**Vertical cable organizer for open 19-inch racks**

**Who and why**
- Installers in dry indoor equipment rooms run patch and power cords from one level of a rack to another. Loose cords block equipment and pull on plugs.
- They need an organizer that stands upright beside the rack post and takes no equipment space.

**Fits**
- Serves 33 height units of 44.45 mm (IEC 60297); clear height is 1472 mm.
- Bolts to the flat side of a post: seven M6 clearance holes, 222.25 mm apart, the first 66.7 mm above the bottom of the 33 units. Hole heights scatter by ±2 mm.
- Racks in a row must stand 95 ±0.5 mm apart. The organizer sets that gap, as the second rack is brought up to it, and bolts to one rack or both. Racks have their own floor anchors.

**Cords**
- Two separate bundles, each up to 30 mm across, held by the customer's ties, up to 4.8 mm wide.
- Tying points no more than 250 mm apart.
- From any height, a way through to the back within 150 mm. Fitted plugs up to 30 x 25 mm must pass.
- No edge may cut cords or hands.

**Loads and limits**
- Carries 150 N of cords.
- A 100 N hand push anywhere, bolted on one side or both, leaves no permanent bend.
- Depth up to 25 mm; mass up to 1.7 kg, so one person can hold it while starting a screw.
- Fitted and removed from the aisle with hand tools, equipment in place.
- Any metal can be bonded to the rack.
- Light grey, RAL 7035.

**Business**
- 3,000 a year.
- Factory cost up to 14 dollars, with new tooling spread over two years.
- We are a general sheet-metal firm: welding, painting, folding, machining, laser cutting, punching and assembly. Suppliers offer extrusions, mouldings, roll forming, castings and plating.

# The design

**What the cords and the rack ask**

The organizer hangs from the side of a post, sometimes from one side only. Three loads follow:

- Hanging weight: 150 N of cords plus about 15 N of its own weight, 165 N in all.
- A 100 N push on the face. With one side bolted, this bends the organizer about that side and is the hardest case.
- Handling before it is bolted, when nothing supports its length.

**Design decisions**

1. **An open U-channel, flanges towards the aisle.** The web carries the cords and each flange lies against a post. A covered duct loses at the depth limit: inside 25 mm there is no room for a 30 mm bundle. Closed rings round the bundles fail for the same reason. A flat plate has no face to bolt to the side of a post. The open channel lets a thick bundle stand proud and leaves its retention to the ties.

2. **One piece, 1467 x 95 x 22 mm.** The length is 33 x 44.45 mm, rounded. The outside width is the gap between racks, so the channel itself sets the spacing. There are no welded brackets or inserts, which serves the cost aim.

3. **Flanges 22 mm deep, fixing slots centred 12.5 mm from the back of the web.** A 12 mm washer then covers 6.5 to 18.5 mm. It clears the inside bend, which ends at 2.2 mm, and leaves 3.5 mm to the free edge. The flanges also stiffen the length. Across a window, the section has a second moment of about 4,900 mm⁴, against 6.5 mm⁴ for the two flat strips alone.

4. **Low-carbon steel, DC01.** Aluminium would be lighter, but the mass limit doesn't require it and it costs more per piece. A plastic extrusion would creep under the screws that hold two racks at their spacing. Steel can also be bonded to the rack.

5. **Sheet 1.2 mm thick.** The push and the mass limit settle this between them.
   - With one flange bolted, I estimate up to 178 MPa at a washer's edge away from the ends, against a typical yield of about 210 MPa. DC01 has no guaranteed minimum, and the usual design value is 140 MPa, so soft sheet would yield here too. This is still to be tested.
   - Bending stress goes with the inverse square of thickness, so 1.0 mm sheet would see 178 x 1.44 = 256 MPa and yield.
   - The same channel in 1.5 mm sheet weighs 1.80 kg before painting, over the limit.

6. **Seven rows on the post's own pitch.** Rows are 5 x 44.45 = 222.25 mm apart, with the first 66.75 mm from the end. Each flange has seven slots, so either side fits a post. The tie slots share these rows, which keeps tying points under 250 mm apart.

7. **Fixing slots 12 x 7 mm, lengthwise.** A round 7 mm hole gives an M6 screw only 0.5 mm each way, against a scatter of 2 mm. The slot gives 3 mm each way, or 2.9 mm after painting.

8. **Four tie slots in each row, 20 mm apart across the web.** A tie passes behind the 13 mm of steel between two slots. Two pairs put the bundle centres 40 mm apart, so two 30 mm bundles lie side by side. The slot's straight sides are 5 mm long, enough for a 4.8 mm tie to lie flat. The fixing slot's size therefore serves here too, and one punch makes all 42 slots.

9. **Six windows, 140 x 50 mm, between the rows.** Between windows, no point is more than 41 mm from an opening; at the channel's ends the distance is 108 mm. Three windows, one in every other space, would leave 304.5 mm between them, so the midpoint would be 152 mm away and miss the target. Each window leaves 22.5 mm of web on either side, measured to the outer face, and 35 mm to the nearest tie slots. Its corners are rounded to 10 mm, so a cord meets no sharp corner.

**Getting from sheet to channel at 3,000 a year**

- **Roll forming or punching:** if a set of rolls costs 30,000 dollars, it adds 5 dollars to each of 6,000 pieces, over a third of the cost aim. A turret press and a press brake use ordinary tools.
- **Laser or punching:** a laser would pierce 48 openings and cut about 3.5 m of edge per piece. The turret makes each slot in one hit.
- **Shearing:** the flat blank is 1467 x 134.8 mm. It is a plain rectangle, so its sheared edges are the finished edges. Nine take 1213 mm of a 1250 mm wide sheet, so little is wasted.
- **Punching:** the punch enters from the future inside, which puts the burr on the back, away from the lying cords. Windows are cut in overlapping hits with a tool that has 10 mm corners.
- **Brushing:** both faces are brushed while flat, breaking the edges by 0.1 to 0.3 mm. After bending, the flanges would be in the way.
- **Bending:** two bends with a 1 mm inside radius. The fixing slots start 6.8 mm from the bend, over five thicknesses, so bending doesn't pull them out of shape. The U is much wider than it is deep, which leaves room for the brake's punch.
- **Finish:** iron phosphate, then about 80 microns of epoxy-polyester powder in RAL 7035. The open section drains, and the piece hangs by a slot. Pre-galvanized sheet would leave the cut edges bare and the colour wrong.

**Bought parts**

Only sheet, phosphate and powder. M6 screws, washers, nuts and ties belong to the installation.

**Order on site**

1. Anchor the first rack.
2. Hold the channel to its post and start the top screw.
3. Fit the other screws, with toothed washers under the head and the nut of one of them where bonding is required, set the channel plumb and tighten. A 10 mm spanner reaches the hexagons inside the channel from its open face.
4. Bring up the second rack, if there is one, and bolt it to the free flange.
5. Lay the cords, pass them through the windows and tie them.

To remove it, cut the ties, draw out the cords, undo the screws and lift the channel towards the aisle.

**Check against the brief**

- **Height:** met, 1467.2 mm painted, in 1472 mm.
- **Post holes:** met; the slots follow the pitch and give 2.9 mm each way.
- **Rack gap:** 95.16 mm nominal with paint, inside the tolerance. Bending scatter is to be tested on first pieces.
- **Depth:** met, 22.2 mm painted.
- **Mass:** met, 1.45 kg in steel and about 1.49 kg painted.
- **Cord load:** met. If friction were lost and one screw took everything, bearing in its slot would be about 165 / (6 x 1.2) = 23 MPa. Normally friction holds: 165 / 0.15 = 1.1 kN of clamp is needed, and one M6 screw at 3 N·m gives about 3 / (0.2 x 0.006) = 2.5 kN.
- **Hand push:** missed with one flange bolted, at the end rows and, in soft DC01, at the others too (178 against 140 MPa). At the end rows, I estimate local yielding and a set of about 0.1 mm even at the typical yield. Thicker steel would miss the mass target and thicker aluminium would cost more, so the sheet must be a cold-rolled steel of higher yield, still 1.2 mm thick. The stress at the end rows has to be worked out to choose the grade, which will cost somewhat more than DC01 and spring back further in the brake. Bolting both flanges brings the estimate for a push on the web down to 57 MPa.
- **Bundles:** met; two of 30 mm fit, standing 9 mm above the flanges.
- **Tying points:** met, 222.25 mm apart.
- **Way to the back:** met for distance, 108 mm at worst; full bundles obstruct it, as the next line says.
- **Plugs:** met before the cords are tied; the painted window is 139.8 x 49.8 mm. Missed afterwards with two full bundles: they lie over the windows with only 10 mm between them, so adding a cord means loosening ties. The tie slots must move outwards to put the bundle centres 60 mm apart, which leaves 60 - 30 = 30 mm for a plug's 25 mm side, and lengthwise away from the screws, whose heads would push the bundles together again. Bends crowd the slots there, so their exact places have to be worked out and tried with full bundles and both flanges bolted.
- **Edges:** to be tested with a sharp-edge check on each lot. The windows have no grommets and rely on brushing and paint.
- **Aisle access:** to be tested. The hexagons inside the channel can be reached once the cords are off, but reach to the nuts behind the post depends on the rack, and between two anchored racks the channel has no side clearance. Both have to be tried on the buyer's racks before release. Nuts out of reach would have to be held captive on the post; a channel that jams would have to be made narrower, with a removable shim to set the gap.
- **Bonding:** to be tested, since the paint insulates and the toothed washers must cut through it.
- **Colour:** to be checked against a RAL 7035 sample.
- **Cost:** not costed. One piece, ordinary tools, a shared slot punch and close nesting serve it.

Two weaknesses remain by choice. The open section twists easily until it is bolted, and only the ties keep cords from leaving the open face.

The model below still has the DC01 sheet and the closely spaced bundles. I won't release it for production until both the steel and the tie slots have been changed and the aisle access has been tried.

design.py (build123d, millimetres) builds the pieces and their assembly, and ends with product, the parts list, where each made piece names the folder of its shop programs. Its other words: bodies: what moves as one, the first standing still; order: each copy with the way it comes from, and how far; stands: false if it is held, hung or bolted down; mounted: what a wall, door or bench holds; carries: the load of its use; yearly: how many are made in a year; spec: the ratings, loads, sizes and flows of such a product; tools: tool points with their payload.

FILE: design.py
"""Vertical cable organizer for an open 19-inch rack: one punched and bent steel channel."""
from build123d import *


# Channel, lying on its web; x is upright in the rack
RACK_UNIT = 44.45  # IEC 60297
LENGTH = round(33 * RACK_UNIT)
WIDTH = 95
DEPTH = 22
SHEET = 1.2  # sheet gauge
BEND_R = 1  # inside radius

# Cable windows, each between two rows of slots
WINDOWS = 6
ROWS = WINDOWS + 1
PITCH = 5 * RACK_UNIT  # each row lies at the middle of a rack unit
WINDOW_L, WINDOW_W, WINDOW_R = 140, 50, 10

# Slots: for cable ties in the web, for the rack's screws in the flanges
SLOT_L, SLOT_W = 12, 7  # M6 clearance, ISO 273 coarse
TIE_SLOTS, TIE_PITCH = 4, 20
FIXING_Z = 12.5  # from the back of the web


def make_channel():
    with BuildPart() as channel:
        # Web and two flanges
        with BuildSketch(Plane.YZ) as section:
            Rectangle(WIDTH, DEPTH, align=(Align.CENTER, Align.MIN))
            with Locations((0, SHEET)):
                Rectangle(WIDTH - 2 * SHEET, DEPTH, align=(Align.CENTER, Align.MIN), mode=Mode.SUBTRACT)
            inner_corners = section.vertices().group_by(Axis.Y)[1]
            fillet(inner_corners, BEND_R)
            outer_corners = section.vertices().group_by(Axis.Y)[0]
            fillet(outer_corners, BEND_R + SHEET)
        extrude(amount=LENGTH / 2, both=True)

        # Cable windows
        with BuildSketch():
            with GridLocations(PITCH, 0, WINDOWS, 1):
                RectangleRounded(WINDOW_L, WINDOW_W, WINDOW_R)
        extrude(amount=SHEET, mode=Mode.SUBTRACT)

        # Tie slots
        with BuildSketch():
            with GridLocations(PITCH, TIE_PITCH, ROWS, TIE_SLOTS):
                SlotOverall(SLOT_L, SLOT_W)
        extrude(amount=SHEET, mode=Mode.SUBTRACT)

        # Fixing slots in both flanges, level with the tie slots
        with BuildSketch(Plane.XZ):
            with Locations((0, FIXING_Z)), GridLocations(PITCH, 0, ROWS, 1):
                SlotOverall(SLOT_L, SLOT_W)
        extrude(amount=WIDTH / 2, both=True, mode=Mode.SUBTRACT)
    return channel.part


if __name__ == "__main__":
    channel = make_channel()
    assembly = Compound(children=[
        Location((0, 0, 0)) * channel,  # Channel-1
    ])

product = {
    "name": "Vertical rack cable organizer, 33U",
    "yearly": 3000,
    "pieces": {
        "Channel": {"folder": "channel", "material": "steel DC01", "finish": "#d7d7d7 paint"},  # RAL 7035 powder
    },
    "bodies": {"frame": ["Channel-1"]},
    "order": [{"put": ["Channel-1"]}],
    # The installer's M6 screws hold one flange to a rack post, or both flanges between two racks
    "stands": False,
    "mounted": ["Channel-1"],  # held only at its fixing slots, not all over
    # The tied cables hang along the web
    "carries": [{"on": ["Channel-1"], "newtons": 150, "way": [-1, 0, 0]}],
    "spec": {
        "size": [LENGTH, WIDTH, DEPTH],
        "grams": 1450,
        "mates": [["Channel-1", f"holes {PITCH}"]],  # flange slots for M6, on the side of a rack post
        "swap": {"pull": [0, 0, 1], "grip": "Channel-1", "tools": True},
    },
}
